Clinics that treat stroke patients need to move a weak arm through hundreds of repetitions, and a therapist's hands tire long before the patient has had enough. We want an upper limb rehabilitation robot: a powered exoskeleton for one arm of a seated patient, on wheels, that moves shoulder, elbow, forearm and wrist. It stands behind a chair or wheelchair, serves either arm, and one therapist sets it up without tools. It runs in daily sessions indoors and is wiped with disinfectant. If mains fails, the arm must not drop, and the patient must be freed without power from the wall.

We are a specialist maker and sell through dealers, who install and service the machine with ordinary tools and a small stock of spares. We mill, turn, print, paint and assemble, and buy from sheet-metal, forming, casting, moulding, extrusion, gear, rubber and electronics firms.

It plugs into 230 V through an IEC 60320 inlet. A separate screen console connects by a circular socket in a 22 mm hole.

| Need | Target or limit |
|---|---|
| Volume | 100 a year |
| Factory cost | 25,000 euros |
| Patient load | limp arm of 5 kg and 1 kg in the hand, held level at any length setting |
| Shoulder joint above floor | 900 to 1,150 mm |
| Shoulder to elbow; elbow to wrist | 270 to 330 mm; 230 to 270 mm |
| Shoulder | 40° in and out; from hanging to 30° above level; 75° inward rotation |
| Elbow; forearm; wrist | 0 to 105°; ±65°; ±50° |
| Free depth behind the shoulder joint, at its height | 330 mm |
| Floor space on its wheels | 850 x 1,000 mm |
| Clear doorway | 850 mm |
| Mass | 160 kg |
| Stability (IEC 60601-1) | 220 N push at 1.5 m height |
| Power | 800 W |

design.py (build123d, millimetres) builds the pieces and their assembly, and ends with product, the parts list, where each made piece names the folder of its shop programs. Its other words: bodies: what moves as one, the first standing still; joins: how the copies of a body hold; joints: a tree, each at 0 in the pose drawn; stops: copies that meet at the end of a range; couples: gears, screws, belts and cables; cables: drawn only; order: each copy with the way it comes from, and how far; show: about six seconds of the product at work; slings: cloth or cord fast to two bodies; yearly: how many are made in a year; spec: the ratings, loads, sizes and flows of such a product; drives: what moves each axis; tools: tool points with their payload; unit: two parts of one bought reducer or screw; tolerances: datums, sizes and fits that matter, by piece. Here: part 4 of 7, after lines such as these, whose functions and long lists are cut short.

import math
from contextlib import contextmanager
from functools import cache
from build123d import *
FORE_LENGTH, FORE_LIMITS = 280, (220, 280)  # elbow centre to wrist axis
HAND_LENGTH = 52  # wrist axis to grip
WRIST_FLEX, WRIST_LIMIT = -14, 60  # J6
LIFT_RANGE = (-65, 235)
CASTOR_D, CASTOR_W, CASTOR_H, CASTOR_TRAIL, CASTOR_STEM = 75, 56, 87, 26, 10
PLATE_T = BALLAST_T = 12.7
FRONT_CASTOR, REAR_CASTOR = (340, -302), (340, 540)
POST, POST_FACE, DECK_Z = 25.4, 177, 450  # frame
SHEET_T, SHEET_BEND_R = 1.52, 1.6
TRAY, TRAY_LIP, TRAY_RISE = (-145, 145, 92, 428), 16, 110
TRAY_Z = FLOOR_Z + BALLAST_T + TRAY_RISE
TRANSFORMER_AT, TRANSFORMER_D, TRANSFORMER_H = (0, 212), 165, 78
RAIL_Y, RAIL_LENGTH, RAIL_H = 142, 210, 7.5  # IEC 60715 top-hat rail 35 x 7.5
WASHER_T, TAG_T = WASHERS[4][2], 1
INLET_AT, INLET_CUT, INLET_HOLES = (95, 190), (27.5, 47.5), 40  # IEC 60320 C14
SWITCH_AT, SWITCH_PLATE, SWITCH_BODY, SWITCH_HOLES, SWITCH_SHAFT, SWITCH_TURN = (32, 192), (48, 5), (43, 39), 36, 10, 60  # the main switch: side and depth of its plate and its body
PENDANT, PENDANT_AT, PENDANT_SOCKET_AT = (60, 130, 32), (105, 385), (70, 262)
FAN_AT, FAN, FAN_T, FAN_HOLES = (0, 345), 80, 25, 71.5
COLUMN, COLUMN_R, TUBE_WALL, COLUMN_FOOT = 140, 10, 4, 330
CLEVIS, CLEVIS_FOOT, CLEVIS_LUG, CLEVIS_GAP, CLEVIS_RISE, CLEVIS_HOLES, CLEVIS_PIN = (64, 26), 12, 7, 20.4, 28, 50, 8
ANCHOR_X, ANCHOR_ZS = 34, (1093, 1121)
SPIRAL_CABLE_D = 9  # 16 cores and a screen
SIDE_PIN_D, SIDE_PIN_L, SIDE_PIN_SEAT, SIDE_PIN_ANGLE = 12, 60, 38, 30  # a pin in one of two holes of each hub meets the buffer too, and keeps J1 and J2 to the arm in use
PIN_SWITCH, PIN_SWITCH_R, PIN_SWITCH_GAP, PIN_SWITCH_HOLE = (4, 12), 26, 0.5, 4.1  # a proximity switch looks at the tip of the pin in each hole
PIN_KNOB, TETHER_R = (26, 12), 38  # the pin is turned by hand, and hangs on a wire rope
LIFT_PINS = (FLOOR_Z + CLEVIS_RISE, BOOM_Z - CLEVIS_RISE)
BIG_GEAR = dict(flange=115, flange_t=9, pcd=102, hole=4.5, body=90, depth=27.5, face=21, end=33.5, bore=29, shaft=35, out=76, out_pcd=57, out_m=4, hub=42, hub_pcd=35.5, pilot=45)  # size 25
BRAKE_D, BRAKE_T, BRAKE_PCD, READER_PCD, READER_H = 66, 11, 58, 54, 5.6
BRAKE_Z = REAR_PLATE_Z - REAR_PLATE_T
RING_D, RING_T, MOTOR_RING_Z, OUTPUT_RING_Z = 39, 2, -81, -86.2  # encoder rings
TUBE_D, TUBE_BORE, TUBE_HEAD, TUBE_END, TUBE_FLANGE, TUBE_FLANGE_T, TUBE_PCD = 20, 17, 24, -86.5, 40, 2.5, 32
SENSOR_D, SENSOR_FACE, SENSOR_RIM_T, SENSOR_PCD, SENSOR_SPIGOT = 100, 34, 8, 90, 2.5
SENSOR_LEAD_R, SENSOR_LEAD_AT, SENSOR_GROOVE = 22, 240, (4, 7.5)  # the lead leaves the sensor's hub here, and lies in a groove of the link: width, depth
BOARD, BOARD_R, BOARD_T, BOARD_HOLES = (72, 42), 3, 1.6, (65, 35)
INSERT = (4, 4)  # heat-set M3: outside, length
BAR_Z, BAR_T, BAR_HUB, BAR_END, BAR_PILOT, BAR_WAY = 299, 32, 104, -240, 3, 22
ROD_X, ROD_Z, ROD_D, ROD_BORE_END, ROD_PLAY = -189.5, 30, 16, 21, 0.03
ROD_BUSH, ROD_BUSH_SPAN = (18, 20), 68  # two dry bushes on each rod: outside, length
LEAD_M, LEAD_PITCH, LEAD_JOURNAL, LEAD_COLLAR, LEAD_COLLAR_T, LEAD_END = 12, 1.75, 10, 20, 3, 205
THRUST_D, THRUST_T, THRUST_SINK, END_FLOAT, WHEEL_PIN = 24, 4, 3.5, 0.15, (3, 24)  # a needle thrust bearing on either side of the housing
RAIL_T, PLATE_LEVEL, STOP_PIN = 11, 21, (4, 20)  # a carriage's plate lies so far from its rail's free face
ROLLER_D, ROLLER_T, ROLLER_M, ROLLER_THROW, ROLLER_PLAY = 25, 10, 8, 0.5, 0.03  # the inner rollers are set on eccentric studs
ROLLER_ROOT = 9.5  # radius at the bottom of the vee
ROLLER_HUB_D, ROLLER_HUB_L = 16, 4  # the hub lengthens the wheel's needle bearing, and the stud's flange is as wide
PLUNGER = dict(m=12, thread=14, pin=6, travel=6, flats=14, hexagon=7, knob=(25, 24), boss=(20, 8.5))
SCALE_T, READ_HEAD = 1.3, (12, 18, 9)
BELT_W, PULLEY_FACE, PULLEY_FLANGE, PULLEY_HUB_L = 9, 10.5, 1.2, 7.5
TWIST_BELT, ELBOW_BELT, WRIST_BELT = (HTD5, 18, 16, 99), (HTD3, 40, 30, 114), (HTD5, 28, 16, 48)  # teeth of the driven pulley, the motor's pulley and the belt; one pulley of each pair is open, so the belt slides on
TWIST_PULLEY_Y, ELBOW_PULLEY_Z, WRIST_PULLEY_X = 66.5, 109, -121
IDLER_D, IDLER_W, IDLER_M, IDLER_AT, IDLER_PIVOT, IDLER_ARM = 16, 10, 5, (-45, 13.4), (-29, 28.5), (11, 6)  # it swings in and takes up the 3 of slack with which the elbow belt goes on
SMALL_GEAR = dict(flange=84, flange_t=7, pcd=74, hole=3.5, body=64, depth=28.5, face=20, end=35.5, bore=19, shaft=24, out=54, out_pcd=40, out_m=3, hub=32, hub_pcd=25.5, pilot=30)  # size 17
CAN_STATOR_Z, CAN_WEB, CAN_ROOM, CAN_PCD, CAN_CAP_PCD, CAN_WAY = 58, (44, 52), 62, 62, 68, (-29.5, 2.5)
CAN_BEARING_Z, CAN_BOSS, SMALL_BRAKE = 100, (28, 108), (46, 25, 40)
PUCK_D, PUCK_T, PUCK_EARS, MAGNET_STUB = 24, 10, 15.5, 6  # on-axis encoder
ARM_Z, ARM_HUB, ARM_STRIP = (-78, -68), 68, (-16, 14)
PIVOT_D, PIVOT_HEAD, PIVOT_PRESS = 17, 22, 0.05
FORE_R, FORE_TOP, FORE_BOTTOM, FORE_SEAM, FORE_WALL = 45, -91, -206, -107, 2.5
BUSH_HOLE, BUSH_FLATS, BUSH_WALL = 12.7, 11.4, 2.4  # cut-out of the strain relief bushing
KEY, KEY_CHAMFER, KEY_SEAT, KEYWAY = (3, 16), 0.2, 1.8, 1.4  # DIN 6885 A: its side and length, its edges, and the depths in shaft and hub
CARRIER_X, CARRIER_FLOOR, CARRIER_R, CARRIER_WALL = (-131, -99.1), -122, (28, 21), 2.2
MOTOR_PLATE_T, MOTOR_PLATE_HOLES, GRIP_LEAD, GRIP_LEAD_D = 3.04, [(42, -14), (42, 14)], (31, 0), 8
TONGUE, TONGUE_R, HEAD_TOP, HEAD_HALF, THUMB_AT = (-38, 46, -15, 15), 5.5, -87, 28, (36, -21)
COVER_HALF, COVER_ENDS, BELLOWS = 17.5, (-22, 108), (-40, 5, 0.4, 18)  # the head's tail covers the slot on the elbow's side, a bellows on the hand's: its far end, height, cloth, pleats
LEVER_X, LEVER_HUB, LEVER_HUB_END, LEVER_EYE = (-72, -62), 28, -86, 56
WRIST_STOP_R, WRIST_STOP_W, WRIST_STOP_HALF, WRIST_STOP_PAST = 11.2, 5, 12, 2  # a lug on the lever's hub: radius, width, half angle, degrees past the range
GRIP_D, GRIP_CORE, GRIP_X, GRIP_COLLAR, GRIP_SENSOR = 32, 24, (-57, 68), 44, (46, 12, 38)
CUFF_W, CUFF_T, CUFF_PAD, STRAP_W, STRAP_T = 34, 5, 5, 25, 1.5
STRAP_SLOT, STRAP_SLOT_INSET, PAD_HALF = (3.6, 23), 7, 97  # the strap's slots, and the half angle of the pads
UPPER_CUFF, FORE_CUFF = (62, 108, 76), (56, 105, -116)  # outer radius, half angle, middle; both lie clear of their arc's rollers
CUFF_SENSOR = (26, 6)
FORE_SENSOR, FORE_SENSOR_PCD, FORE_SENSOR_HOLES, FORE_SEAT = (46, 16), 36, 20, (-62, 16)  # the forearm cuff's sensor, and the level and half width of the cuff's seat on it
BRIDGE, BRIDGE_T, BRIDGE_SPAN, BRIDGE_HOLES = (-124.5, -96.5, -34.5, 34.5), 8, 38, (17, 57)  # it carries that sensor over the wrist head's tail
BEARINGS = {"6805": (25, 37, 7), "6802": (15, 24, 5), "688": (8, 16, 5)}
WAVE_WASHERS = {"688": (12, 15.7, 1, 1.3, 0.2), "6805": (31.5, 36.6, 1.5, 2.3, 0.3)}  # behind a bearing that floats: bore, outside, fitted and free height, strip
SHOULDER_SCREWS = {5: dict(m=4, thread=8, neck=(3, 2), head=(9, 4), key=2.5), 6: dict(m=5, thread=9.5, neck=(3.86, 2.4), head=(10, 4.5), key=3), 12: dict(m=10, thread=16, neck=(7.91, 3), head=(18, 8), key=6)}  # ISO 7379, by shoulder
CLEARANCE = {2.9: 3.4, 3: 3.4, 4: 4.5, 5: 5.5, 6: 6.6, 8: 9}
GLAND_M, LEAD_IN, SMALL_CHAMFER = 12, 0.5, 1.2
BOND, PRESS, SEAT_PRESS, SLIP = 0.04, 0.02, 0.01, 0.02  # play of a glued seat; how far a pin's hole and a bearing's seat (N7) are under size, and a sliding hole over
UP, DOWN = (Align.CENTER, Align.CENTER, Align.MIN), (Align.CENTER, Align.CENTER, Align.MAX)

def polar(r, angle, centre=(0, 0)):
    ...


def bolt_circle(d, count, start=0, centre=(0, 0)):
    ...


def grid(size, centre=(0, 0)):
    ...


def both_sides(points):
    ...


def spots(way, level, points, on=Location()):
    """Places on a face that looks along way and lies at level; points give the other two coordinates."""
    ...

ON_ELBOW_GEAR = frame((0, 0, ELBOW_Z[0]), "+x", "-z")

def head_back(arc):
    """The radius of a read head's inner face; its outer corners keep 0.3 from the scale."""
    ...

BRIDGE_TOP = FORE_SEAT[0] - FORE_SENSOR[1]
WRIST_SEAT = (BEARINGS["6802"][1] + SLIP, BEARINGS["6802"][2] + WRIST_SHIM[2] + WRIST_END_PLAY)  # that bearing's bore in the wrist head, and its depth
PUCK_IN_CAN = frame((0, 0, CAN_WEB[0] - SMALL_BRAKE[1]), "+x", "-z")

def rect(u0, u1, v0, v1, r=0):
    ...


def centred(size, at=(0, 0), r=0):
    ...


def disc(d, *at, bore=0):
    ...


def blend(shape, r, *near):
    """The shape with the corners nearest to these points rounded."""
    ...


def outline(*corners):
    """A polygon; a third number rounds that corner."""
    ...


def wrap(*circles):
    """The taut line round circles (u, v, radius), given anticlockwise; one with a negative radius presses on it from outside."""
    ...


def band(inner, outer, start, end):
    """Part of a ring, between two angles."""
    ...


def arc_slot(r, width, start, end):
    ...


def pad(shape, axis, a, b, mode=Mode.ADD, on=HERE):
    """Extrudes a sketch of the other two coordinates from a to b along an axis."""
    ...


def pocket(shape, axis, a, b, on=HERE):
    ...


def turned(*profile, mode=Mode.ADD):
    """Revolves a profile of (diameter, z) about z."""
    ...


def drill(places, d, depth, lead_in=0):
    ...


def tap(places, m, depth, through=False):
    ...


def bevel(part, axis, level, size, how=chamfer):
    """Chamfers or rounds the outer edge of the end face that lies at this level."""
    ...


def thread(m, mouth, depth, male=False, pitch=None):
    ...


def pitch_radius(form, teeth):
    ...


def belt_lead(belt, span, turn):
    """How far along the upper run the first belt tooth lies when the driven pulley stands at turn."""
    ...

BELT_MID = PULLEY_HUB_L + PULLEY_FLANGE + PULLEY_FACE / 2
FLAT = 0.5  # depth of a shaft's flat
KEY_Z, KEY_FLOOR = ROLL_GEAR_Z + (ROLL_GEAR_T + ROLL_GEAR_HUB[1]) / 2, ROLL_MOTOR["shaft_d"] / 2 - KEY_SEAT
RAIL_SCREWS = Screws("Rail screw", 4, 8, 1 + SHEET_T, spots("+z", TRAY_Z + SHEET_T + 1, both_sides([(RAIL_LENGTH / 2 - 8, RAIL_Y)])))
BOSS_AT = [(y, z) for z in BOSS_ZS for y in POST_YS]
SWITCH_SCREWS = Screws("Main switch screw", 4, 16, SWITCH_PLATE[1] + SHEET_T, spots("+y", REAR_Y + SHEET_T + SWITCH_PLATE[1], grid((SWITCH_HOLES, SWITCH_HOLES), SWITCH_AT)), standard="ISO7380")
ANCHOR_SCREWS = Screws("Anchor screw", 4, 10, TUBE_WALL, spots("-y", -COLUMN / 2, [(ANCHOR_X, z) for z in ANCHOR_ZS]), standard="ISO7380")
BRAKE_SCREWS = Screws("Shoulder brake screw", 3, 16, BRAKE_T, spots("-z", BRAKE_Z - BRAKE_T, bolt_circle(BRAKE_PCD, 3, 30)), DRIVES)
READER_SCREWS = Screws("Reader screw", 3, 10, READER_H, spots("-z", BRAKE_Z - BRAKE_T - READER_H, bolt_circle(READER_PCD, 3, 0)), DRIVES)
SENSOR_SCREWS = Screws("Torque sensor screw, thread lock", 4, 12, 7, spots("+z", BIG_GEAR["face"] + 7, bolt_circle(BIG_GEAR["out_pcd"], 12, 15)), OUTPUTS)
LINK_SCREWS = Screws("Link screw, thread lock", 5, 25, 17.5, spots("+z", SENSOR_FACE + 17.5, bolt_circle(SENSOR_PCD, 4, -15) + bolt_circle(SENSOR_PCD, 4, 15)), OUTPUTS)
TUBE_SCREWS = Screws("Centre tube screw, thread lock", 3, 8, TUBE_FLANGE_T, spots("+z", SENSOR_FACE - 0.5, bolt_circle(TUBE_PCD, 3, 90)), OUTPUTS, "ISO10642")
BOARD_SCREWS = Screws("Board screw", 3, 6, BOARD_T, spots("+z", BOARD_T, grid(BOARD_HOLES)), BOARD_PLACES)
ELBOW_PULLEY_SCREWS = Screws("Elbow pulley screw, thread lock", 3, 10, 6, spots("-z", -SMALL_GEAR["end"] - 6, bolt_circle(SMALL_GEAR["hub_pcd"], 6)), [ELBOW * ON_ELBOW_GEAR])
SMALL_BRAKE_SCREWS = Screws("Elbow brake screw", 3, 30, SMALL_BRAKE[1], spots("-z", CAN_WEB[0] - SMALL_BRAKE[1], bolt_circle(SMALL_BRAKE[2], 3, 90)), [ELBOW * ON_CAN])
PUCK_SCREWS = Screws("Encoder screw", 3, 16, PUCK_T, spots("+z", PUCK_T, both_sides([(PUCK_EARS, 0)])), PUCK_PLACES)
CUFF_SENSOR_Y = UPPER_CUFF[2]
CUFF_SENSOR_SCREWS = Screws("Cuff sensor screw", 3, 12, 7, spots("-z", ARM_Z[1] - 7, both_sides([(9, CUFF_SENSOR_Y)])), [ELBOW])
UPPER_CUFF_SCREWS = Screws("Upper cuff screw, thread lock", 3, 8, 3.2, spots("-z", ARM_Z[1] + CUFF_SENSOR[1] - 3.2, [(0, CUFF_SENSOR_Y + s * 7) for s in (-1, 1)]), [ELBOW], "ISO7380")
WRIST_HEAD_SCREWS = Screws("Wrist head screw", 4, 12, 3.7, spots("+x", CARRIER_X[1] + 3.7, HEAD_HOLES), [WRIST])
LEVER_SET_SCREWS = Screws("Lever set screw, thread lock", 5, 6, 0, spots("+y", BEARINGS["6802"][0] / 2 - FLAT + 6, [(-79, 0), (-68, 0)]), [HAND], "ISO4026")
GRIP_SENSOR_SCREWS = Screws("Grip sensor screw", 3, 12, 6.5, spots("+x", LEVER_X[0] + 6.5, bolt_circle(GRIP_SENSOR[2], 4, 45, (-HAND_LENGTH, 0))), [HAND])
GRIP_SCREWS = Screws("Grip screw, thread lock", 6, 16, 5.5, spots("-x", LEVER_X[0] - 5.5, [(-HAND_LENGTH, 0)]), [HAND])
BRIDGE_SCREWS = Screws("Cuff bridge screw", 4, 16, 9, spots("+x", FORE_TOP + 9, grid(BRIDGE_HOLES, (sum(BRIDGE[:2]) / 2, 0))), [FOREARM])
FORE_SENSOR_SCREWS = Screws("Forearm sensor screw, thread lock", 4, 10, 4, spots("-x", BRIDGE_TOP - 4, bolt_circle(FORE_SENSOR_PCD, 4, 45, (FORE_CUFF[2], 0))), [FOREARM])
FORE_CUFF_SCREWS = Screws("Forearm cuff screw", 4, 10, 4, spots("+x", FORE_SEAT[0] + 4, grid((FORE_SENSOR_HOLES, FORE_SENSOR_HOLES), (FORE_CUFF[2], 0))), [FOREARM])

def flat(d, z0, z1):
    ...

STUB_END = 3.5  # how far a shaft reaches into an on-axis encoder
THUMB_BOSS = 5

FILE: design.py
@cache
def make_wrist_head():
    (seat, width), low = WRIST_SEAT, CARRIER_X[1]
    plate = outline((COVER_ENDS[0], -COVER_HALF, 2), (TONGUE[1], -HEAD_HALF, 6), (TONGUE[1], -COVER_HALF, 3.5), (COVER_ENDS[1], -COVER_HALF, 5),
                    (COVER_ENDS[1], COVER_HALF, 5), (TONGUE[1], COVER_HALF, 3.5), (TONGUE[1], HEAD_HALF, 6), (COVER_ENDS[0], COVER_HALF, 2))
    with BuildPart() as head:
        pad(rect(*TONGUE, TONGUE_R), "x", low, FORE_TOP + 0.02)
        pad(plate, "x", FORE_TOP + 0.02, HEAD_TOP)
        pad(disc(10, THUMB_AT), "x", HEAD_TOP, HEAD_TOP + THUMB_BOSS)
        drill(spots("-x", low, [(0, 0)]), seat, width, LEAD_IN)
        drill(spots("-x", low, [(0, 0)]), round(seat) - 4, HEAD_TOP - low)
        tap(spots("+x", HEAD_TOP + THUMB_BOSS, [THUMB_AT]), 5, HEAD_TOP + THUMB_BOSS - FORE_TOP, through=True)
        drill(spots("-x", low, [GRIP_LEAD]), GRIP_LEAD_D, HEAD_TOP - low)
        swing = WRIST_STOP_HALF + WRIST_LIMIT + WRIST_STOP_PAST
        pocket(arc_slot(WRIST_STOP_R, WRIST_STOP_W + 0.6, 180 - swing, 180 + swing), "x", HEAD_TOP - 4.5, HEAD_TOP)
        WRIST_HEAD_SCREWS.clear(sink=HEAD_TOP - low - WRIST_HEAD_SCREWS.grip)
    return head.part


@cache
def make_wrist_shaft():
    (journal, _, width), start, end = BEARINGS["6802"], CARRIER_X[0] - STUB_END, LEVER_X[1]
    neck = CARRIER_FLOOR - width - 1
    with BuildPart() as shaft:
        turned((0, start), (MAGNET_STUB - 1, start), (MAGNET_STUB, start + LEAD_IN), (MAGNET_STUB, neck), (journal - 1, neck), (journal, neck + LEAD_IN), (journal, CARRIER_FLOOR), (PIVOT_D, CARRIER_FLOOR),
               (PIVOT_D, CARRIER_X[1]), (journal, CARRIER_X[1]), (journal, end - LEAD_IN), (journal - 1, end), (0, end))
        flat(PIVOT_D, WRIST_PULLEY_X, WRIST_PULLEY_X + 8)
        flat(journal, LEVER_HUB_END + 2, end + 1)
    return shaft.part


@cache
def make_hand_lever():
    low, high = LEVER_X
    with BuildPart() as lever:
        pad(wrap((0, 0, LEVER_HUB / 2), (-HAND_LENGTH, 0, LEVER_EYE / 2)), "x", low, high)
        pad(disc(LEVER_HUB), "x", LEVER_HUB_END, low)
        drill(spots("-x", LEVER_HUB_END, [(0, 0)]), BEARINGS["6802"][0] + 0.03, high - LEVER_HUB_END)
        pad(arc_slot(WRIST_STOP_R, WRIST_STOP_W, 180 - WRIST_STOP_HALF, 180 + WRIST_STOP_HALF), "x", HEAD_TOP - 4, LEVER_HUB_END)
        drill(spots("+x", high, [(-HAND_LENGTH, 0)]), 20, high - low)
        GRIP_SENSOR_SCREWS.clear(sink=high - low - GRIP_SENSOR_SCREWS.grip)
        LEVER_SET_SCREWS.thread(through=LEVER_HUB / 2, on=Pos(0, 1, 0))
    return lever.part


@cache
def make_grip_core():
    foot, collar, top = LEVER_X[0], LEVER_X[1] + 1, GRIP_X[1] - 8
    with BuildPart() as core:
        turned((0, foot), (15, foot), (16, foot + LEAD_IN), (16, collar), (GRIP_COLLAR, collar), (GRIP_COLLAR, GRIP_X[0] - 1), (GRIP_COLLAR - 2, GRIP_X[0]), (GRIP_CORE, GRIP_X[0]),
               (GRIP_CORE, top - 1), (GRIP_CORE - 2, top), (18, top), (18, top - 90), (0, top - 90))
        tap(spots("-z", foot, [(0, 0)]), GRIP_SCREWS.m, GRIP_SCREWS.depth())
    return core.part


def cuff_band(cuff, inset, t, angles, width):
    """A band round a limb's axis, y; angles count from -x."""
    pad(band(cuff[0] - inset - t, cuff[0] - inset, 180 + angles[0], 180 + angles[1]), "y", cuff[2] - width / 2, cuff[2] + width / 2)


def strap_slot(cuff):
    """The strap's way through both ends of a cuff, seen along z."""
    x = round(polar(cuff[0], 180 - cuff[1])[0]) - STRAP_SLOT_INSET
    return x, wrap(*((x, cuff[2] + s * STRAP_SLOT[1] / 2, STRAP_SLOT[0] / 2) for s in (-1, 1)))


def cuff_shell(cuff, seats, *corners):
    """An open band with the seat for its sensor, a rounded tip at either end, and the strap's slots."""
    r, half, middle = cuff
    section = blend(band(r - CUFF_T, r, 180 - half, 180 + half) + (seats - disc(2 * r - 2)), 3.5, *corners)
    pad(blend(section, 1.5, *[polar(radius, 180 + s * half) for radius in (r - CUFF_T, r) for s in (-1, 1)]), "y", middle - CUFF_W / 2, middle + CUFF_W / 2)
    pocket(strap_slot(cuff)[1], "z", -r, r)


@cache
def make_upper_cuff():
    half, seat = CUFF_SENSOR[0] / 2 - 4, ARM_Z[1] + CUFF_SENSOR[1]
    with BuildPart() as cuff:
        cuff_shell(UPPER_CUFF, outline((-half, seat), (half, seat), (half + 5, seat + 2.2), (-half - 5, seat + 2.2)))
        UPPER_CUFF_SCREWS.thread(through=CUFF_T + 1)
    return cuff.part

@cache
def make_cuff_bridge():
    round_seat = disc(FORE_SENSOR[0], (FORE_CUFF[2], 0))
    roots = [(y, s * math.sqrt((FORE_SENSOR[0] / 2) ** 2 - (y - FORE_CUFF[2]) ** 2)) for y in BRIDGE[:2] for s in (-1, 1)]
    with BuildPart() as bridge:
        pad(blend(round_seat + rect(*BRIDGE, 4), 3.5, *roots), "x", FORE_TOP, BRIDGE_TOP)
        pocket(rect(-FORE_LENGTH, 0, -BRIDGE_SPAN / 2, BRIDGE_SPAN / 2), "x", FORE_TOP, BRIDGE_TOP - BRIDGE_T)
        pocket(rect(-FORE_LENGTH, BRIDGE[0], -FORE_R, FORE_R), "x", FORE_TOP, BRIDGE_TOP - BRIDGE_T)
        BRIDGE_SCREWS.clear(sink=BRIDGE_TOP - FORE_TOP - BRIDGE_SCREWS.grip)
        FORE_SENSOR_SCREWS.clear(sink=BRIDGE_T - FORE_SENSOR_SCREWS.grip)
    return bridge.part


@cache
def make_forearm_cuff():
    r, (seat, half) = FORE_CUFF[0], FORE_SEAT
    with BuildPart() as cuff:
        cuff_shell(FORE_CUFF, rect(seat, -r / 2, -half, half), *[(-math.sqrt(r * r - half * half), s * half) for s in (-1, 1)])
        FORE_CUFF_SCREWS.clear(sink=r / 2)
    return cuff.part


def cuff_pad(cuff):
    with BuildPart() as foam:
        cuff_band(cuff, CUFF_T + STRAP_T, CUFF_PAD, (-PAD_HALF, PAD_HALF), CUFF_W)
    return foam.part


@cache
def make_upper_pad():
    return cuff_pad(UPPER_CUFF)


@cache
def make_forearm_pad():
    return cuff_pad(FORE_CUFF)


# ================================================================ Bought: castors and cabinet
CASTOR_AXLE = Pos(CASTOR_TRAIL, 0, CASTOR_D / 2 - CASTOR_H) * Rot(90, 0, 0)
CASTOR_WEB, CASTOR_HUB, CASTOR_PIN = 16, 56, 30


@cache
def make_castor_stem():
    with BuildPart() as stem:
        turned((0, PLATE_T - 0.7), (CASTOR_STEM - 2, PLATE_T - 0.7), (CASTOR_STEM, PLATE_T - 1.7), (CASTOR_STEM, 4 - CASTOR_PIN), (CASTOR_STEM + 2, 4 - CASTOR_PIN), (CASTOR_STEM + 2, -CASTOR_PIN), (0, -CASTOR_PIN))
        pad(outline(*bolt_circle(22, 6)), "z", -3, 0)
    return stem.part


@cache
def make_castor_body():
    axle = CASTOR_D / 2 - CASTOR_H
    with BuildPart() as body:
        pad(wrap((CASTOR_TRAIL, axle, CASTOR_D / 2 - 2), (0, -16, 12)), "y", -CASTOR_WEB / 2, CASTOR_WEB / 2)
        turned((0, -3.05), (26, -3.05), (28, -5), (CASTOR_WEB, -14), (0, -14))
        pad(outline((CASTOR_TRAIL + 10, axle + 33), (CASTOR_TRAIL + 44, axle + 30), (CASTOR_TRAIL + 44, axle + 34), (CASTOR_TRAIL + 10, axle + 38)), "y", -CASTOR_WEB / 2, CASTOR_WEB / 2)
        turned((0, 0), (CASTOR_STEM + 0.1, 0), (CASTOR_STEM + 0.1, 4.05 - CASTOR_PIN), (CASTOR_STEM + 2.1, 4.05 - CASTOR_PIN), (CASTOR_STEM + 2.1, -0.05 - CASTOR_PIN), (0, -0.05 - CASTOR_PIN), mode=Mode.SUBTRACT)
        pocket(disc(8.1, (CASTOR_TRAIL, axle)), "y", -CASTOR_WEB, CASTOR_WEB)
    return body.part


@cache
def make_castor_wheels():
    side = [(8, CASTOR_WEB / 2 + 0.1), (CASTOR_HUB, CASTOR_WEB / 2 + 0.1), (CASTOR_HUB, CASTOR_W / 2 - 1), (CASTOR_HUB - 14, CASTOR_W / 2), (0, CASTOR_W / 2)]
    with BuildPart() as wheels:
        turned(*side, *[(d, -z) for d, z in side[::-1]])
    return wheels.part


@cache
def make_castor_tyre():
    with BuildPart() as tyre:
        turned((CASTOR_HUB, CASTOR_WEB / 2 + 0.5), (CASTOR_D, CASTOR_WEB / 2 + 0.5, 3), (CASTOR_D, CASTOR_W / 2 - 1, 5), (CASTOR_HUB, CASTOR_W / 2 - 1))
    return tyre.part


@cache
def make_transformer():
    with BuildPart() as transformer:
        turned((CLEARANCE[8], 0), (TRANSFORMER_D, 0, 18), (TRANSFORMER_D, TRANSFORMER_H, 18), (CLEARANCE[8], TRANSFORMER_H))
    return transformer.part


STANDOFF_STUD, STANDOFF_DEPTH = 8, 12


@cache
def make_standoff():
    with BuildPart() as standoff:
        pad(outline(*bolt_circle(11.5, 6)), "z", 0, TRAY_RISE)
        Cylinder(2.5, STANDOFF_STUD, align=DOWN)
        drill(spots("+z", TRAY_RISE, [(0, 0)]), 5, STANDOFF_DEPTH)
    return standoff.part


UNIT_THREAD = {3: 3, 4: 6}


@cache
def make_cased_unit(size, holes, slots=0, m=4):
    """A unit in a sheet case: tapped holes below, a terminal ledge at its +x end, cooling slots on top."""
    with BuildPart() as unit:
        pad(centred(size[:2], r=2), "z", 0, size[2])
        pocket(rect(size[0] / 2 - 12, size[0] / 2, 4 - size[1] / 2, size[1] / 2 - 4), "z", size[2] - 12, size[2])
        if slots:
            with Locations((-6, 0, size[2])), GridLocations((size[0] - 30) / slots, 1, slots, 1):
                Box(4, size[1] - 20, 4, mode=Mode.SUBTRACT)
        drill(spots("-z", 0, grid(holes)), m, UNIT_THREAD[m])
    return unit.part


def unit_threads(holes, m=4):
    return [thread(m, p, UNIT_THREAD[m]) for p in spots("-z", 0, grid(holes))]


@cache
def make_din_rail():  # IEC 60715 top-hat rail 35 x 7.5
    side = [(13.5, 0), (13.5, RAIL_H - 1), (17.5, RAIL_H - 1), (17.5, RAIL_H), (12.5, RAIL_H), (12.5, 1)]
    with BuildPart() as hat:
        pad(outline(*side, *[(-y, z) for y, z in side[::-1]]), "x", -RAIL_LENGTH / 2, RAIL_LENGTH / 2)
        RAIL_SCREWS.clear(on=Pos(0, -RAIL_Y, -TRAY_Z - SHEET_T))
    return hat.part


@cache
def make_rail_unit(width, height):
    """A device that snaps on the top-hat rail."""
    side = [(17.5, RAIL_H), (17.5, RAIL_H - 1), (16.9, RAIL_H - 1), (17.9, 3), (40, 3), (40, 0.6 * height), (24, 0.6 * height), (24, height)]
    with BuildPart() as unit:
        pad(outline(*side, *[(-y, z) for y, z in side[::-1]]), "x", -width / 2, width / 2)
    return unit.part


@cache
def make_nut(m):  # ISO 4032
    flats, height = {3: (5.5, 2.4), 4: (7, 3.2)}[m]
    with BuildPart() as nut:
        with BuildSketch():
            RegularPolygon(flats / 2, 6, major_radius=False)
            Circle(m / 2, mode=Mode.SUBTRACT)
        extrude(amount=height)
    return nut.part


@cache
def make_lock_nut():  # ISO 7040 M8
    with BuildPart() as nut:
        with BuildSketch():
            RegularPolygon(6.5, 6, major_radius=False)
            Circle(ROLLER_M / 2, mode=Mode.SUBTRACT)
        extrude(amount=6.8)
        turned((ROLLER_M, 6.8), (12.2, 6.8), (10.4, 9.2), (ROLLER_M, 9.2))
    return nut.part


@cache
def make_washer(bore, outside, t):
    with BuildPart() as washer:
        pad(disc(outside, bore=bore), "z", 0, t)
    return washer.part


@cache
def make_insert():
    with BuildPart() as insert:
        pad(disc(INSERT[0], bore=BOARD_SCREWS.m), "z", -INSERT[1], 0)
    return insert.part


@cache
def make_ring_terminal():
    with BuildPart() as terminal:
        pad(disc(8) + rect(-2, 2, -9, 0) - disc(4.3), "z", 0, TAG_T)
        pad(disc(5, (0, 2.5)), "y", -18, -8)
    return terminal.part


@cache
def make_toothed_washer():
    with BuildPart() as washer:
        pad(outline(*[polar(4 - k % 2, 18 * k) for k in range(20)]) - disc(4.3), "z", 0, WASHER_T)
    return washer.part


@cache
def make_grommet(hole, panel):  # its groove takes the panel from z = 0 down
    bore, rim = 0.75 * hole, hole + 3
    with BuildPart() as grommet:
        turned((bore, 1.5), (rim, 1.5), (rim, 0), (hole, 0), (hole, -panel), (hole + 1.5, -panel), (hole, -panel - 1.5), (bore, -panel - 1.5))
    return grommet.part


@cache
def make_fan():  # its outlet face lies on z = 0
    with BuildPart() as fan:
        pad(centred((FAN, FAN), r=4) - disc(FAN - 3.6) - disc(4.3, *grid((FAN_HOLES, FAN_HOLES))), "z", -FAN_T, 0)
        pad(disc(35) + centred((FAN - 2, 4)) + centred((4, FAN - 2)), "z", -3, 0)
        pad(disc(8), "z", -16, -3)
    return fan.part


@cache
def make_fan_rotor():
    with BuildPart() as rotor:
        turned((8.1, -3.1), (35, -3.1), (35, 1 - FAN_T), (0, 1 - FAN_T), (0, -16.1), (8.1, -16.1))
        with Locations(*[Rot(0, 0, 360 * k / 7) * Pos(26.5, 0, -14) * Rot(45, 0, 0) for k in range(7)]):
            Box(21, 20, 1.2)
    return rotor.part


@cache
def make_inlet():  # IEC 60320 C14 with fuse drawer
    with BuildPart() as inlet:
        pad(centred((31, 51.5), r=2) + wrap(*((s * INLET_HOLES / 2, 0, 5) for s in (-1, 1))), "z", 0, 3)
        pad(centred((INLET_CUT[0] - 0.3, INLET_CUT[1] - 0.3), r=2), "z", -24, 0)
        pad(centred((24, 13), (0, 14), 1), "z", 3, 4)
        pocket(centred((24, 16), (0, -13.5), 3), "z", -14, 3)
        drill(spots("+z", 3, both_sides([(INLET_HOLES / 2, 0)])), CLEARANCE[3], 3)
    return inlet.part


@cache
def make_switch_body():  # the three parts of the main switch stand on the panel's inner face
    side, depth = SWITCH_BODY
    with BuildPart() as body:
        pad(centred((side, side), r=3), "z", -depth, 0)
        drill(spots("+z", 0, grid((SWITCH_HOLES, SWITCH_HOLES))), SWITCH_SCREWS.m, 12)
        drill(spots("+z", 0, [(0, 0)]), 6.1, 10)
    return body.part


@cache
def make_switch_plate():
    side, t = SWITCH_PLATE
    with BuildPart() as plate:
        pad(centred((side, side), r=3) - disc(6.1) - disc(CLEARANCE[SWITCH_SCREWS.m], *grid((SWITCH_HOLES, SWITCH_HOLES))), "z", SHEET_T, SHEET_T + t)
    return plate.part


@cache
def make_switch_knob():
    face = SHEET_T + SWITCH_PLATE[1] + 0.1
    with BuildPart() as knob:
        turned((0, -9.9), (6, -9.9), (6, face), (29, face), (29, face + 5), (0, face + 5))
        pad(centred((9, 34), r=4), "z", face + 5, face + 20)
    return knob.part


@cache
def make_console_socket():
    with BuildPart() as socket:
        turned((0, -16), (22, -16), (22, 0), (27, 0), (27, 3), (20, 3), (20, 12), (16, 12), (16, 2), (0, 2))
    return socket.part


@cache
def make_pendant_plug():
    with BuildPart() as plug:
        turned((0, 2), (15, 2), (16.04, 3), (16.04, 12.5), (23, 12.5), (23, 30), (15, 34), (10, 52), (0, 52))
    return plug.part


@cache
def make_pendant():  # its magnet lies on z = 0; from the top: stop button, key selector, hold-to-run button in its shroud
    top = PENDANT[2]
    with BuildPart() as pendant:
        pad(centred(PENDANT[:2], r=10), "z", 0, top)
        bevel(pendant, "z", top, 3)
        for y, d, height in ((38, 18, 8), (-4, 20, 6), (-40, 18, 3)):
            pad(disc(d, (0, y)), "z", top, top + height)
        pad(wrap((-4, top + 3, 2), (-4, top + 22, 10)), "x", -1, 1)  # the therapist's key
        pad(disc(28, (0, -40), bore=22), "z", top, top + 9)
        pad(disc(31, (0, 38)), "z", top + 8, top + 20)
    return pendant.part


@cache
def make_cord_connector():  # IEC 60320 C13
    with BuildPart() as connector:
        pad(centred((24.04, 16.04), (0, -13.5), 3.02), "z", -14, 4)
        pad(centred((28, 20), (0, -13.5), 4), "z", 4, 34)
        pad(disc(11, (0, -13.5)), "z", 34, 48)
    return connector.part


@cache
def make_mains_plug():  # CEE 7/7; its cord leaves at the origin
    with BuildPart() as plug:
        turned((0, 0), (11, 0), (12, 16), (28, 24), (28, 34), (36.5, 36), (36.5, 54), (0, 54))
        pad(disc(4.8, (-9.5, 0), (9.5, 0)), "z", 54, 73)
    return plug.part


# ================================================================ Bought: column and boom
LIFT_TUBE, LIFT_ROD, LIFT_PISTON, LIFT_EYE, LIFT_MOTOR = 33, 20, (26, 40), 20, (36, -35, 130)
LIFT_SPAN = LIFT_PINS[1] - LIFT_PINS[0]
LIFT_NOSE = LIFT_SPAN + LIFT_RANGE[0] - 30
PISTON_TOP = LIFT_NOSE - 25 - LIFT_RANGE[1]


def lift_eye(z, toward):
    pad(wrap((0, z, 10), (0, z + toward * 14, 10)), "x", -LIFT_EYE / 2, LIFT_EYE / 2)
    pocket(disc(CLEVIS_PIN + 0.03, (0, z)), "x", -LIFT_EYE, LIFT_EYE)


@cache
def make_lift_actuator():
    d, offset, top = LIFT_MOTOR
    low = PISTON_TOP - LIFT_PISTON[1] + LIFT_RANGE[0]
    with BuildPart() as actuator:
        pad(wrap((0, 0, d / 2 + 2), (0, offset, d / 2 + 1)), "z", 18, 52)
        pad(disc(d, (0, offset)), "z", 52, top)
        pad(disc(LIFT_TUBE), "z", 52, LIFT_NOSE)
        turned((0, low), (LIFT_PISTON[0] + 0.1, low), (LIFT_PISTON[0] + 0.1, LIFT_NOSE - 25), (LIFT_ROD + 0.1, LIFT_NOSE - 25), (LIFT_ROD + 0.1, LIFT_NOSE), (0, LIFT_NOSE), mode=Mode.SUBTRACT)
        lift_eye(0, 1)
    return actuator.part


@cache
def make_lift_rod():
    low = PISTON_TOP - LIFT_PISTON[1]
    with BuildPart() as rod:
        turned((0, low), (LIFT_PISTON[0], low), (LIFT_PISTON[0], PISTON_TOP), (LIFT_ROD, PISTON_TOP), (LIFT_ROD, LIFT_SPAN - 16), (0, LIFT_SPAN - 16))
        lift_eye(LIFT_SPAN, -1)
    return rod.part


@cache
def make_dowel(d, length):  # ISO 2338 or ISO 8734
    with BuildPart() as pin:
        turned((0, 0), (0.8 * d, 0), (d, 0.1 * d), (d, length - 0.1 * d), (0.8 * d, length), (0, length))
    return pin.part


ANCHOR_Y = TUBE_WALL - COLUMN / 2


@cache
def make_cable_anchor():  # clamps the spiral cable; the ones on the tray and in the boom also have terminals for its cores
    with BuildPart() as anchor:
        pad(rect(ANCHOR_X - 9, ANCHOR_X + 9, ANCHOR_Y, ANCHOR_Y + 26, 2) - disc(SPIRAL_CABLE_D + 0.2, (ANCHOR_X, ANCHOR_Y + 17)), "z", ANCHOR_ZS[0] - 8, ANCHOR_ZS[1] + 8)
        ANCHOR_SCREWS.unit_holes(9)
    return anchor.part


@cache
def make_stop_button():  # 22 mm panel hole to IEC 60947-5-1
    with BuildPart() as button:
        turned((0, -14), (22, -14), (22, 0), (29.5, 0), (29.5, 9), (26, 11), (18, 11), (18, 14), (0, 14))
        pad(centred((14, 14)), "z", -47, -14)
    return button.part


@cache
def make_stop_head():
    with BuildPart() as head:
        turned((0, 14), (20, 14), (20, 18), (31, 20), (31, 34, 3), (0, 36))
    return head.part


@cache
def make_panel_nut(height):
    with BuildPart() as nut:
        pad(outline(*bolt_circle(29, 6)) - disc(22), "z", -height, 0)
    return nut.part


@cache
def make_pilot_lamp():
    with BuildPart() as lamp:
        turned((0, -28), (22, -28), (22, 0), (27, 0), (27, 5), (22, 10, 3), (0, 11))
    return lamp.part


BUFFER_LENGTHS, BUFFER_THREAD = (28, 24), 14


@cache
def make_buffer(d, length, m, stud_length):
    with BuildPart() as buffer:
        turned((0, -stud_length), (m, -stud_length), (m, 0), (d, 0), (d, length, 2), (0, length))
    return buffer.part


@cache
def make_pin_knob():
    (d, height), (head, head_h) = PIN_KNOB, SHOULDER_SCREWS[SIDE_PIN_D]["head"]
    with BuildPart() as knob:
        turned((head - 0.05, 0), (d, 0, 1), (d, height, 1), (6, height), (6, height + 4), (0, height + 4), (0, head_h), (head - 0.05, head_h))
    return knob.part


@cache
def make_pin_switch():  # its sensing face lies on z = 0
    d, length = PIN_SWITCH
    with BuildPart() as switch:
        turned((0, 0), (d - 0.6, 0), (d, 0.3), (d, length), (0, length))
    return switch.part


@cache
def make_plunger_body():  # its thread ends on z = 0, and its hexagon seats on the carriage
    m, long, bore = PLUNGER["m"], PLUNGER["thread"], PLUNGER["pin"] + 0.06
    with BuildPart() as body:
        turned((bore, 0), (m - 1.8, 0), (m, 0.9), (m, long), (bore, long))
        with BuildSketch(Plane.XY.offset(long)):
            RegularPolygon(PLUNGER["flats"] / 2, 6, major_radius=False)
            Circle(bore / 2, mode=Mode.SUBTRACT)
        extrude(amount=PLUNGER["hexagon"])
    return body.part


@cache
def make_plunger_pin():
    pin, tip, (knob, height), low = PLUNGER["pin"], -PLUNGER["travel"], PLUNGER["knob"], PLUNGER["thread"] + PLUNGER["hexagon"]
    with BuildPart() as plunger:
        turned((0, tip), (pin - 1, tip), (pin, tip + 0.5), (pin, low), (0.6 * knob, low), (0.6 * knob, low + height / 2, 3), (knob, low + 0.6 * height, 2), (knob, low + height, 5), (0, low + height))
    return plunger.part


@cache
def make_key():  # DIN 6885 A
    with BuildPart() as key:
        with BuildSketch():
            SlotOverall(KEY[1], KEY[0])
        extrude(amount=KEY[0])
        chamfer(key.faces().sort_by(Axis.Z)[0].edges() + key.faces().sort_by(Axis.Z)[-1].edges(), KEY_CHAMFER)
    return key.part


def key_plan():
    return wrap(*((0, KEY_Z + s * (KEY[1] - KEY[0]) / 2, KEY[0] / 2) for s in (-1, 1)))


@cache
def make_gland():
    with BuildPart() as gland:
        turned((7.2, -8), (GLAND_M, -8), (GLAND_M, 5.5), (16.7, 5.5), (16.7, 17), (GLAND_M, 22), (7.2, 22))
        pad(outline(*bolt_circle(17.3, 6)) - disc(7.2), "z", 0, 3.5)
    return gland.part


@cache
def make_gland_nut():
    with BuildPart() as nut:
        pad(outline(*bolt_circle(17.3, 6)) - disc(GLAND_M), "z", -4, 0)
    return nut.part


@cache
def make_bush():  # its barb snaps behind the wall
    barb = -BUSH_WALL - 0.1
    with BuildPart() as bush:
        turned((7.2, -9.9), (BUSH_HOLE - 1.8, -9.9), (BUSH_HOLE + 1, barb), (BUSH_HOLE - 0.2, barb), (BUSH_HOLE - 0.2, 0), (7.2, 0))
        pad(centred((BUSH_FLATS - 0.2, 2 * BUSH_HOLE)), "z", -10, 0, Mode.INTERSECT)
        pad(disc(BUSH_HOLE + 3, bore=7.2) & centred((BUSH_FLATS + 2.4, 2 * BUSH_HOLE)), "z", 0, 6.6)
    return bush.part


@cache
def make_cable_grip():
    with BuildPart() as grip:
        turned((0, -12), (BAR_WAY - 1, -12), (BAR_WAY + 0.7, -11), (BAR_WAY + 0.7, 0), (BAR_WAY + 4, 0), (BAR_WAY + 4, 2), (0, 2))
        pocket(disc(7, (-3.6, 0), (3.6, 0)), "z", -12, 2)
    return grip.part


@cache
def make_lead_sleeve(hole, bore, length):  # slit, so that it goes on after the plug is through
    d = hole + 0.1
    with BuildPart() as sleeve:
        turned((bore, -length), (d, -length), (d, 0), (d + 1.5, 0), (d + 1.5, 1), (bore, 1))
    return sleeve.part


# ================================================================ Bought: drives
@cache
def make_bearing_ring(size, outer):
    bore, outside, width = BEARINGS[size]
    seat, race, half = outside if outer else bore, bore + 0.32 * (outside - bore) + 0.1 * outer, 1 + 0.03 * outer
    with BuildPart() as ring:
        turned((seat, 0), (race, 0), (race, width / 2 - half), (race + 1, width / 2 - half), (race + 1, width / 2 + half), (race, width / 2 + half), (race, width), (seat, width))
    return ring.part


@cache
def make_wave_washer(size):
    bore, outside, fitted, free, strip = WAVE_WASHERS[size]
    tilt = math.degrees(math.atan2(free - strip, outside / 2))
    with BuildPart() as washer:
        for k in range(6):
            with BuildPart(mode=Mode.PRIVATE) as ramp:
                pad(band(bore / 2, outside / 2, 60 * k - 30, 60 * k + 30), "z", -free, 2 * free)
                with Locations(Pos(0, 0, fitted / 2) * Rot(0, 0, 60 * k) * Rot(tilt * (-1) ** k, 0, 0)):
                    Box(2 * outside, 2 * outside, strip, mode=Mode.INTERSECT)
            add(ramp.part)
    return washer.part


@cache
def make_rod_bush():
    outside, length = ROD_BUSH
    with BuildPart() as bush:
        turned((ROD_D, 0.2), (ROD_D + 0.4, 0), (outside - 0.4, 0), (outside, 0.6), (outside, length - 0.6), (outside - 0.4, length), (ROD_D + 0.4, length), (ROD_D, length - 0.2))
    return bush.part


@cache
def make_thrust_cage():  # the washer that lies in the housing, with the needles
    with BuildPart() as cage:
        pad(disc(THRUST_D, bore=LEAD_JOURNAL + 0.1), "z", 0, THRUST_T - 1.02)
    return cage.part


@cache
def make_thrust_race():
    with BuildPart() as race:
        pad(disc(THRUST_D, bore=LEAD_JOURNAL), "z", THRUST_T - 1, THRUST_T)
    return race.part


@cache
def make_spring_pin():  # ISO 8752
    d, length = WHEEL_PIN
    with BuildPart() as pin:
        turned((0.6 * d, -length / 2), (0.8 * d, -length / 2), (d, 0.6 - length / 2), (d, length / 2 - 0.6), (0.8 * d, length / 2), (0.6 * d, length / 2))
        pocket(rect(-0.18, 0.18, -d, 0), "z", -length / 2, length / 2)
    return pin.part


def reducer_housing(gear):
    with BuildPart() as housing:
        turned((gear["shaft"] + 0.1, -gear["depth"]), (gear["body"] - 1.6, -gear["depth"]), (gear["body"], 0.8 - gear["depth"]), (gear["body"], 0), (gear["flange"], 0), (gear["flange"], gear["flange_t"]),
               (gear["body"], gear["flange_t"]), (gear["body"], gear["face"] - 1.8), (gear["body"] - 1.6, gear["face"] - 1), (gear["out"] + 0.1, gear["face"] - 1), (gear["out"] + 0.1, 2.2), (gear["shaft"] + 0.1, 2.2))
        pocket(disc(gear["hole"], *bolt_circle(gear["pcd"], 12, 15)), "z", 0, gear["flange_t"])
    return housing.part


def output_mouths(gear):
    return spots("+z", gear["face"], bolt_circle(gear["out_pcd"], 12, 15))


def input_mouths(gear):
    return spots("-z", -gear["end"], bolt_circle(gear["hub_pcd"], 6))


def reducer_output(gear):
    with BuildPart() as output:
        turned((gear["shaft"] + 0.9, 2.3), (gear["out"], 2.3), (gear["out"], gear["face"] - 0.3), (gear["out"] - 0.6, gear["face"]), (gear["pilot"] + 0.6, gear["face"]),
               (gear["pilot"], gear["face"] - 0.3), (gear["pilot"], gear["face"] - 3), (gear["shaft"] + 0.9, gear["face"] - 3))
        drill(output_mouths(gear), gear["out_m"], 2 * gear["out_m"])
    return output.part


def reducer_input(gear):
    with BuildPart() as shaft:
        turned((gear["bore"], -gear["end"]), (gear["hub"], -gear["end"]), (gear["hub"], -gear["depth"] - 0.1), (gear["shaft"], -gear["depth"] - 0.1), (gear["shaft"], gear["face"] + 1), (gear["bore"], gear["face"] + 1))
        drill(input_mouths(gear), 3, 5)
    return shaft.part


def stator_stack(motor):
    with BuildPart() as stack:
        pad(disc(motor["od"], bore=motor["gap"]), "z", 0, motor["stack"])
        with Locations((0, 0, motor["stack"] / 2)), PolarLocations(motor["gap"] / 2, 18):
            Box(2.4, 1.2, motor["stack"], mode=Mode.SUBTRACT)
    return stack.part


def windings(motor):
    outer, inner, tall = motor["od"] - 2 * motor["rim"], motor["gap"] + 2.6, (motor["length"] - motor["stack"]) / 2
    with BuildPart() as coils:
        for face, end in ((0, -tall), (motor["stack"], motor["stack"] + tall)):
            turned((inner, face), (outer, face), (outer, end, 1.5), (inner, end, 1.5))
    return coils.part


def magnet_rotor(motor):
    with BuildPart() as rotor:
        pad(disc(motor["gap"] - 1.2, bore=motor["bore"]), "z", 0, motor["stack"])
        with Locations((0, 0, motor["stack"] / 2)), PolarLocations(motor["gap"] / 2, 20):
            Box(4, 0.5, motor["stack"], mode=Mode.SUBTRACT)
    return rotor.part


def flatted_bore(d):
    return disc(d + BOND) & rect(-d, d / 2 - FLAT + BOND / 2, -d, d)


@cache
def make_shoulder_brake():
    back = BRAKE_Z - BRAKE_T
    with BuildPart() as brake:
        turned((27, BRAKE_Z), (BRAKE_D, BRAKE_Z), (BRAKE_D, back), (27, back), (27, BRAKE_Z - 4.1), (50, BRAKE_Z - 4.1), (50, BRAKE_Z - 1), (27, BRAKE_Z - 1))
        BRAKE_SCREWS.clear()
        READER_SCREWS.unit_holes(6)
    return brake.part


@cache
def make_brake_disc():
    with BuildPart() as brake_disc:
        pad(disc(49) - flatted_bore(BEARINGS["6805"][0]), "z", BRAKE_Z - 4, BRAKE_Z - 1.1)
    return brake_disc.part


@cache
def make_reader():  # reads the motor's ring on one face and the output's on the other
    back = BRAKE_Z - BRAKE_T
    with BuildPart() as reader:
        pad(disc(62, bore=24), "z", back - READER_H, back - READER_H + BOARD_T)
        pad(disc(6, *bolt_circle(READER_PCD, 3)), "z", back - READER_H, back)
        READER_SCREWS.clear()
    return reader.part


@cache
def make_code_ring(bore):
    with BuildPart() as ring:
        pad(disc(RING_D, bore=bore), "z", 0, RING_T)
    return ring.part


@cache
def make_torque_sensor():
    face, top, rim, spigot = BIG_GEAR["face"], SENSOR_FACE - 0.5, SENSOR_FACE - SENSOR_RIM_T, BIG_GEAR["pilot"] - SLIP
    with BuildPart() as sensor:
        turned((40, face - SENSOR_SPIGOT), (spigot - 0.6, face - SENSOR_SPIGOT), (spigot, face - SENSOR_SPIGOT + 0.3), (spigot, face), (70, face), (70, top), (TUBE_FLANGE + 0.5, top),
               (TUBE_FLANGE + 0.5, top - TUBE_FLANGE_T), (TUBE_HEAD + 0.03, top - TUBE_FLANGE_T), (TUBE_HEAD + 0.03, face + 2), (40, face + 2))
        turned((80, rim), (SENSOR_D, rim), (SENSOR_D, SENSOR_FACE - 0.3), (SENSOR_D - 0.6, SENSOR_FACE), (80, SENSOR_FACE))
        with Locations((0, 0, rim + 3.5)), PolarLocations(37.5, 4, 45):  # the spokes carry the strain gauges
            Box(7, 6, 6)
        SENSOR_SCREWS.clear(sink=top - face - SENSOR_SCREWS.grip)
        LINK_SCREWS.unit_holes(SENSOR_RIM_T)
        TUBE_SCREWS.unit_holes(7)
        drill(spots("+z", top, [polar(SENSOR_LEAD_R, SENSOR_LEAD_AT)]), 2.4, 1)  # the lead's outlet
    return sensor.part


@cache
def make_small_brake():
    low = CAN_WEB[0] - SMALL_BRAKE[1]
    with BuildPart() as brake:
        turned((11, CAN_WEB[0]), (SMALL_BRAKE[0], CAN_WEB[0]), (SMALL_BRAKE[0], low), (11, low), (11, CAN_WEB[0] - 8.1), (34, CAN_WEB[0] - 8.1), (34, CAN_WEB[0] - 1), (11, CAN_WEB[0] - 1))
        SMALL_BRAKE_SCREWS.clear()
        PUCK_SCREWS.unit_holes(8, PUCK_IN_CAN)
    return brake.part


@cache
def make_small_brake_disc():
    with BuildPart() as brake_disc:
        pad(disc(33) - flatted_bore(MAGNET_STUB), "z", CAN_WEB[0] - 8, CAN_WEB[0] - 1.1)
    return brake_disc.part


@cache
def make_encoder():
    with BuildPart() as encoder:
        pad(disc(PUCK_D) + wrap((-PUCK_EARS, 0, 3.5), (PUCK_EARS, 0, 3.5)), "z", 0, PUCK_T)
        drill(spots("-z", 0, [(0, 0)]), 12, 6.5)
        PUCK_SCREWS.clear()
    return encoder.part


@cache
def make_encoder_magnet():
    with BuildPart() as magnet:
        turned((MAGNET_STUB + BOND, 0.5), (10, 0.5), (10, 5.5), (0, 5.5), (0, STUB_END), (MAGNET_STUB + BOND, STUB_END))
    return magnet.part


MOTOR_THREAD, MOTOR_BORE = 9, 16


def motor_mouths(motor):
    return spots("+z", 0, bolt_circle(motor["pcd"], 4, motor["start"]))


def gearmotor(motor, angled=False):
    """Its flange lies on z = 0; an angled one has its motor toward -x."""
    d = motor["d"]
    with BuildPart() as case:
        if angled:
            pad(centred((d, d), r=3), "z", -motor["gearbox"], 0)
            pad(disc(d - 1, (0, d / 2 - motor["gearbox"])), "x", -motor["length"], -d / 2)
        else:
            turned((0, 0), (d, 0), (d, -motor["gearbox"]), (d - 1, -motor["gearbox"]), (d - 1, 10 - motor["length"]), (d - 6, 10 - motor["length"]), (d - 6, -motor["length"]), (0, -motor["length"]))
        pad(disc(motor["pilot"] - 0.02), "z", 0, 2)
        turned((0, -MOTOR_BORE), (14.1, -MOTOR_BORE), (14.1, -4), (motor["shaft_d"] + 0.06, -4), (motor["shaft_d"] + 0.06, 2), (0, 2), mode=Mode.SUBTRACT)
        drill(motor_mouths(motor), motor["m"], MOTOR_THREAD)
    return case.part


def gearmotor_shaft(motor, keyed=False):
    d, end = motor["shaft_d"], motor["shaft"]
    with BuildPart() as shaft:
        turned((0, 0.05 - MOTOR_BORE), (14, 0.05 - MOTOR_BORE), (14, -4.05), (d, -4.05), (d, end - LEAD_IN), (d - 1, end), (0, end))
        pocket(key_plan(), "x", KEY_FLOOR, d) if keyed else flat(d, 5, end + 1)
    return shaft.part


def pulley_teeth(form, teeth):
    """A pulley's outline, with a groove on +x."""
    r = pitch_radius(form, teeth)
    tip, root = r - form["land"], r - form["land"] - form["tooth"] - 0.1
    groove = [(tip, -form["root"] - 0.2), (root, -form["tip"] - 0.25), (root, form["tip"] + 0.25), (tip, form["root"] + 0.2)]
    return outline(*[polar(radius, 360 * k / teeth + math.degrees(along / r)) for k in range(teeth) for radius, along in groove])


def pulley_rim(form, teeth, flanges):
    """The teeth, with a flange on both sides, on the hub's side only, or on neither."""
    low, flange = PULLEY_HUB_L + PULLEY_FLANGE, round(2 * pitch_radius(form, teeth) + 4)
    pad(pulley_teeth(form, teeth), "z", PULLEY_HUB_L, low + PULLEY_FACE + PULLEY_FLANGE)
    for z in (PULLEY_HUB_L, low + PULLEY_FACE)[:flanges]:
        pad(disc(flange), "z", z, z + PULLEY_FLANGE)


def pulley_screw_mouth(bore):
    return spots("+x", bore / 2 + 6, [(0, PULLEY_HUB_L / 2)])


def pulley(form, teeth, bore, flanges=2):
    with BuildPart() as wheel:
        pulley_rim(form, teeth, flanges)
        pad(disc(bore + 12), "z", 0, PULLEY_HUB_L)
        pocket(disc(bore + 0.02), "z", 0, 2 * BELT_MID)
        drill(pulley_screw_mouth(bore), 4, 6 + bore / 2)
    return wheel.part


ON_FLANGE_PULLEY = Pos(0, 0, ELBOW_PULLEY_Z).inverse() * ON_ELBOW_GEAR

@cache
def make_flange_pulley():
    with BuildPart() as wheel:
        pulley_rim(*ELBOW_BELT[:2], 1)
        pad(disc(SMALL_GEAR["hub"] + 4, bore=SMALL_GEAR["hub"] + 0.02), "z", PULLEY_HUB_L - 1.5, PULLEY_HUB_L)
        pocket(disc(SMALL_GEAR["bore"]), "z", 0, 2 * BELT_MID)
        pocket(disc(SMALL_GEAR["hub"]), "z", PULLEY_HUB_L + ELBOW_PULLEY_SCREWS.grip, 2 * BELT_MID)
        ELBOW_PULLEY_SCREWS.clear(on=ON_FLANGE_PULLEY)
    return wheel.part


def timing_belt(belt, span, turn, *idlers):
    """The driven pulley stands at the origin, turned so far, and the motor's at x = span; an idler presses on the back of the lower run."""
    form = belt[0]
    wheels = [(0, 0, pitch_radius(form, belt[1])), (span, 0, pitch_radius(form, belt[2])), *[(*at, -IDLER_D / 2 - form["back"]) for at in idlers]]
    pairs = list(zip(wheels, wheels[1:] + wheels[:1]))
    normals = [math.degrees(math.atan2(b[1] - a[1], b[0] - a[0]) + math.acos((a[2] - b[2]) / math.dist(a[:2], b[:2]))) for a, b in pairs]
    runs = [math.sqrt(math.dist(a[:2], b[:2]) ** 2 - (a[2] - b[2]) ** 2) for a, b in pairs]
    arcs = [abs(b[2]) * math.radians(math.copysign(1, b[2]) * (enter - leave) % 360) for (_, b), enter, leave in zip(pairs, normals, normals[1:] + normals[:1])]
    loop = sum(runs + arcs)

    def place(s, h):
        s %= loop
        for (a, b), normal, run, arc in zip(pairs, normals, runs, arcs):
            if s < run:
                return polar(s, normal - 90, polar(a[2] + h, normal, a))
            if s < run + arc:
                return polar(b[2] + h, normal - math.degrees((s - run) / b[2]), b)
            s -= run + arc

    land, tip = -form["land"], -form["land"] - form["tooth"]
    tooth = [(-form["root"], land), (-form["tip"], tip), (form["tip"], tip), (form["root"], land)]
    inside = [place(belt_lead(belt, span, turn) + k * loop / belt[3] + u, h) for k in range(belt[3]) for u, h in tooth]
    with BuildPart() as toothed:
        pad(wrap(*[(x, y, r + form["back"]) for x, y, r in wheels[::-1]]) - outline(*inside[::-1]), "z", BELT_MID - BELT_W / 2, BELT_MID + BELT_W / 2)
    return toothed.part


# ================================================================ Bought: arcs, cuffs and grip
ROLLER_Z = ((RAIL_T - ROLLER_T) / 2, (RAIL_T + ROLLER_T) / 2)
STUD_LENGTHS = {"fixed": 8, "eccentric": 20}


@cache
def make_roller_stud(kind):
    low, flange, m = ROLLER_Z[0], ROLLER_Z[1] + ROLLER_HUB_L + 0.05, ROLLER_M
    with BuildPart() as stud:
        turned((0, low), (m + 2, low), (m + 2, low + 1), (m, low + 1), (m, flange), (ROLLER_HUB_D, flange), (ROLLER_HUB_D, PLATE_LEVEL), (0, PLATE_LEVEL))
        pad(disc(m, (0, ROLLER_THROW if kind == "eccentric" else 0)), "z", PLATE_LEVEL, PLATE_LEVEL + STUD_LENGTHS[kind])
        pocket(outline(*bolt_circle(4.6, 6)), "z", low, low + 4)
    return stud.part


@cache
def make_roller():
    (low, high), m, d, vee = ROLLER_Z, ROLLER_M, ROLLER_D, ROLLER_D / 2 - ROLLER_ROOT
    with BuildPart() as wheel:
        turned((m + 2.1, low), (d, low), (d, RAIL_T / 2 - vee), (2 * ROLLER_ROOT, RAIL_T / 2), (d, RAIL_T / 2 + vee), (d, high),
               (ROLLER_HUB_D, high), (ROLLER_HUB_D, high + ROLLER_HUB_L), (m + 0.04, high + ROLLER_HUB_L), (m + 0.04, low + 1.05), (m + 2.1, low + 1.05))
    return wheel.part


@cache
def make_idler_stud():  # its shoulder lies on z = 0
    m, top = IDLER_M, IDLER_W + 1
    with BuildPart() as stud:
        turned((0, -IDLER_ARM[1]), (m, -IDLER_ARM[1]), (m, 0), (m + 3, 0), (m + 3, 0.95), (m, 0.95), (m, top - 1), (m + 2, top - 1), (m + 2, top), (0, top))
        pocket(outline(*bolt_circle(3.5, 6)), "z", top - 3, top)
    return stud.part


@cache
def make_idler_roller():
    m, top = IDLER_M, IDLER_W + 1
    with BuildPart() as wheel:
        turned((m + 0.04, 1), (IDLER_D, 1), (IDLER_D, top), (m + 2.1, top), (m + 2.1, top - 1.05), (m + 0.04, top - 1.05))
    return wheel.part


def scale_tape(arc):
    with BuildPart() as tape:
        pad(band(arc["bore"] - SCALE_T, arc["bore"], -arc["limit"] - 8, arc["limit"] + 8), "z", RAIL_T + 0.5, RAIL_T + arc["sector_t"])
    return tape.part


def read_head(arc, screws):
    with BuildPart() as head:
        pad(rect(head_back(arc), head_back(arc) + READ_HEAD[0], -READ_HEAD[1] / 2, READ_HEAD[1] / 2, 1), "z", PLATE_LEVEL - READ_HEAD[2], PLATE_LEVEL)
        screws.unit_holes(7)
    return head.part


@cache
def make_cuff_sensor():
    with BuildPart() as sensor:
        pad(disc(CUFF_SENSOR[0], (0, CUFF_SENSOR_Y)), "z", ARM_Z[1], ARM_Z[1] + CUFF_SENSOR[1])
        pocket(rect(CUFF_SENSOR[0] / 2 - 4, CUFF_SENSOR[0], 0, 2 * CUFF_SENSOR_Y), "z", ARM_Z[1] + CUFF_SENSOR[1] - 1, ARM_Z[1] + CUFF_SENSOR[1])  # the strap passes over this step
        CUFF_SENSOR_SCREWS.unit_holes(CUFF_SENSOR[1])
        UPPER_CUFF_SCREWS.clear(sink=CUFF_SENSOR[1])
    return sensor.part


FORE_SENSOR_THREAD = 7.5


@cache
def make_forearm_sensor():
    with BuildPart() as sensor:
        pad(disc(FORE_SENSOR[0], (FORE_CUFF[2], 0)), "x", BRIDGE_TOP, FORE_SEAT[0] - 1)
        pad(disc(FORE_SENSOR_PCD, (FORE_CUFF[2], 0)), "x", FORE_SEAT[0] - 1, FORE_SEAT[0])  # the cuff touches the measuring boss alone
        for screws in (FORE_SENSOR_SCREWS, FORE_CUFF_SCREWS):
            screws.unit_holes(FORE_SENSOR_THREAD)
    return sensor.part


@cache
def make_grip_sensor():
    d, t, _ = GRIP_SENSOR
    with BuildPart() as sensor:
        pad(disc(d, (-HAND_LENGTH, 0)), "x", LEVER_X[0] - t, LEVER_X[0])
        pocket(disc(28, (-HAND_LENGTH, 0), bore=17), "x", LEVER_X[0] - 5, LEVER_X[0])
        GRIP_SENSOR_SCREWS.unit_holes(8)
        GRIP_SCREWS.clear(sink=t)
    return sensor.part


@cache
def make_grip_sleeve():
    with BuildPart() as sleeve:
        turned((GRIP_CORE - 0.6, GRIP_X[0]), (GRIP_D, GRIP_X[0]), (GRIP_D, GRIP_X[1], 10), (0, GRIP_X[1]), (0, GRIP_X[1] - 8), (GRIP_CORE - 0.6, GRIP_X[1] - 8))
    return sleeve.part


def strap(cuff):
    """It lines the cuff, leaves it through both slots, and closes on itself over the limb."""
    (r, half, middle), (x, _), t = cuff, strap_slot(cuff), STRAP_T
    limb, out = r - CUFF_T - t - CUFF_PAD, math.sqrt(r * r - x * x)
    tips = [(*polar(r - CUFF_T / 2, s * (180 - half)), CUFF_T / 2 + t) for s in (-1, 1)]
    with BuildSketch() as section:
        add(disc(2 * (r - CUFF_T)) & rect(-r, x, -r, r))
        add((wrap(tips[0], (0, 0, limb + t), tips[1], (x - t, out, t + 0.5), (x - t, -out, t + 0.5)) & rect(x - t, r, -2 * r, 2 * r)))
        add(offset(section.sketch, -t, mode=Mode.PRIVATE), mode=Mode.SUBTRACT)
    with BuildPart() as webbing:
        pad(section.sketch, "y", middle - STRAP_W / 2, middle + STRAP_W / 2)
    return webbing.part


@cache
def make_bellows():
    end, height, t, pleats = BELLOWS
    step, low = (COVER_ENDS[0] - end - t) / (pleats - 1), FORE_TOP + 0.1
    folds = [(low + height * (k % 2), end + min(k, pleats - 1) * step) for k in range(pleats + 1)]
    with BuildPart() as bellows:
        pad(rect(FORE_TOP, low + t, end - 2, end + t), "z", -COVER_HALF, COVER_HALF)
        for a, b in zip(folds, folds[1:]):
            pad(outline(a, b, (b[0], b[1] + t), (a[0], a[1] + t)), "z", -COVER_HALF, COVER_HALF)
    return bellows.part


THUMB_LENGTH = 10


@cache
def make_thumb_screw():
    with BuildPart() as screw:
        turned((0, -THUMB_LENGTH), (4, -THUMB_LENGTH), (5, 0.5 - THUMB_LENGTH), (5, 0), (10, 0), (10, 7.5), (20, 7.5, 0.5), (20, 11.5, 0.5), (0, 11.5))
    return screw.part


# ================================================================ Where the copies stand
CASTOR_HEADINGS = {FRONT_CASTOR: -108, REAR_CASTOR: -19}
CASTORS = [Pos(s * x, y, CASTOR_H) * Rot(0, 0, heading) for (x, y), heading in CASTOR_HEADINGS.items() for s in (1, -1)]
LEG_PLACES = [Pos(0, 0, CASTOR_H + PLATE_T / 2) * Rot(0, turn, 0) for turn in (0, 180)]
BOSS_PLACES = [spots(way, s * POST_FACE, [at])[0] for way, s in (("+x", 1), ("-x", -1)) for at in BOSS_AT]
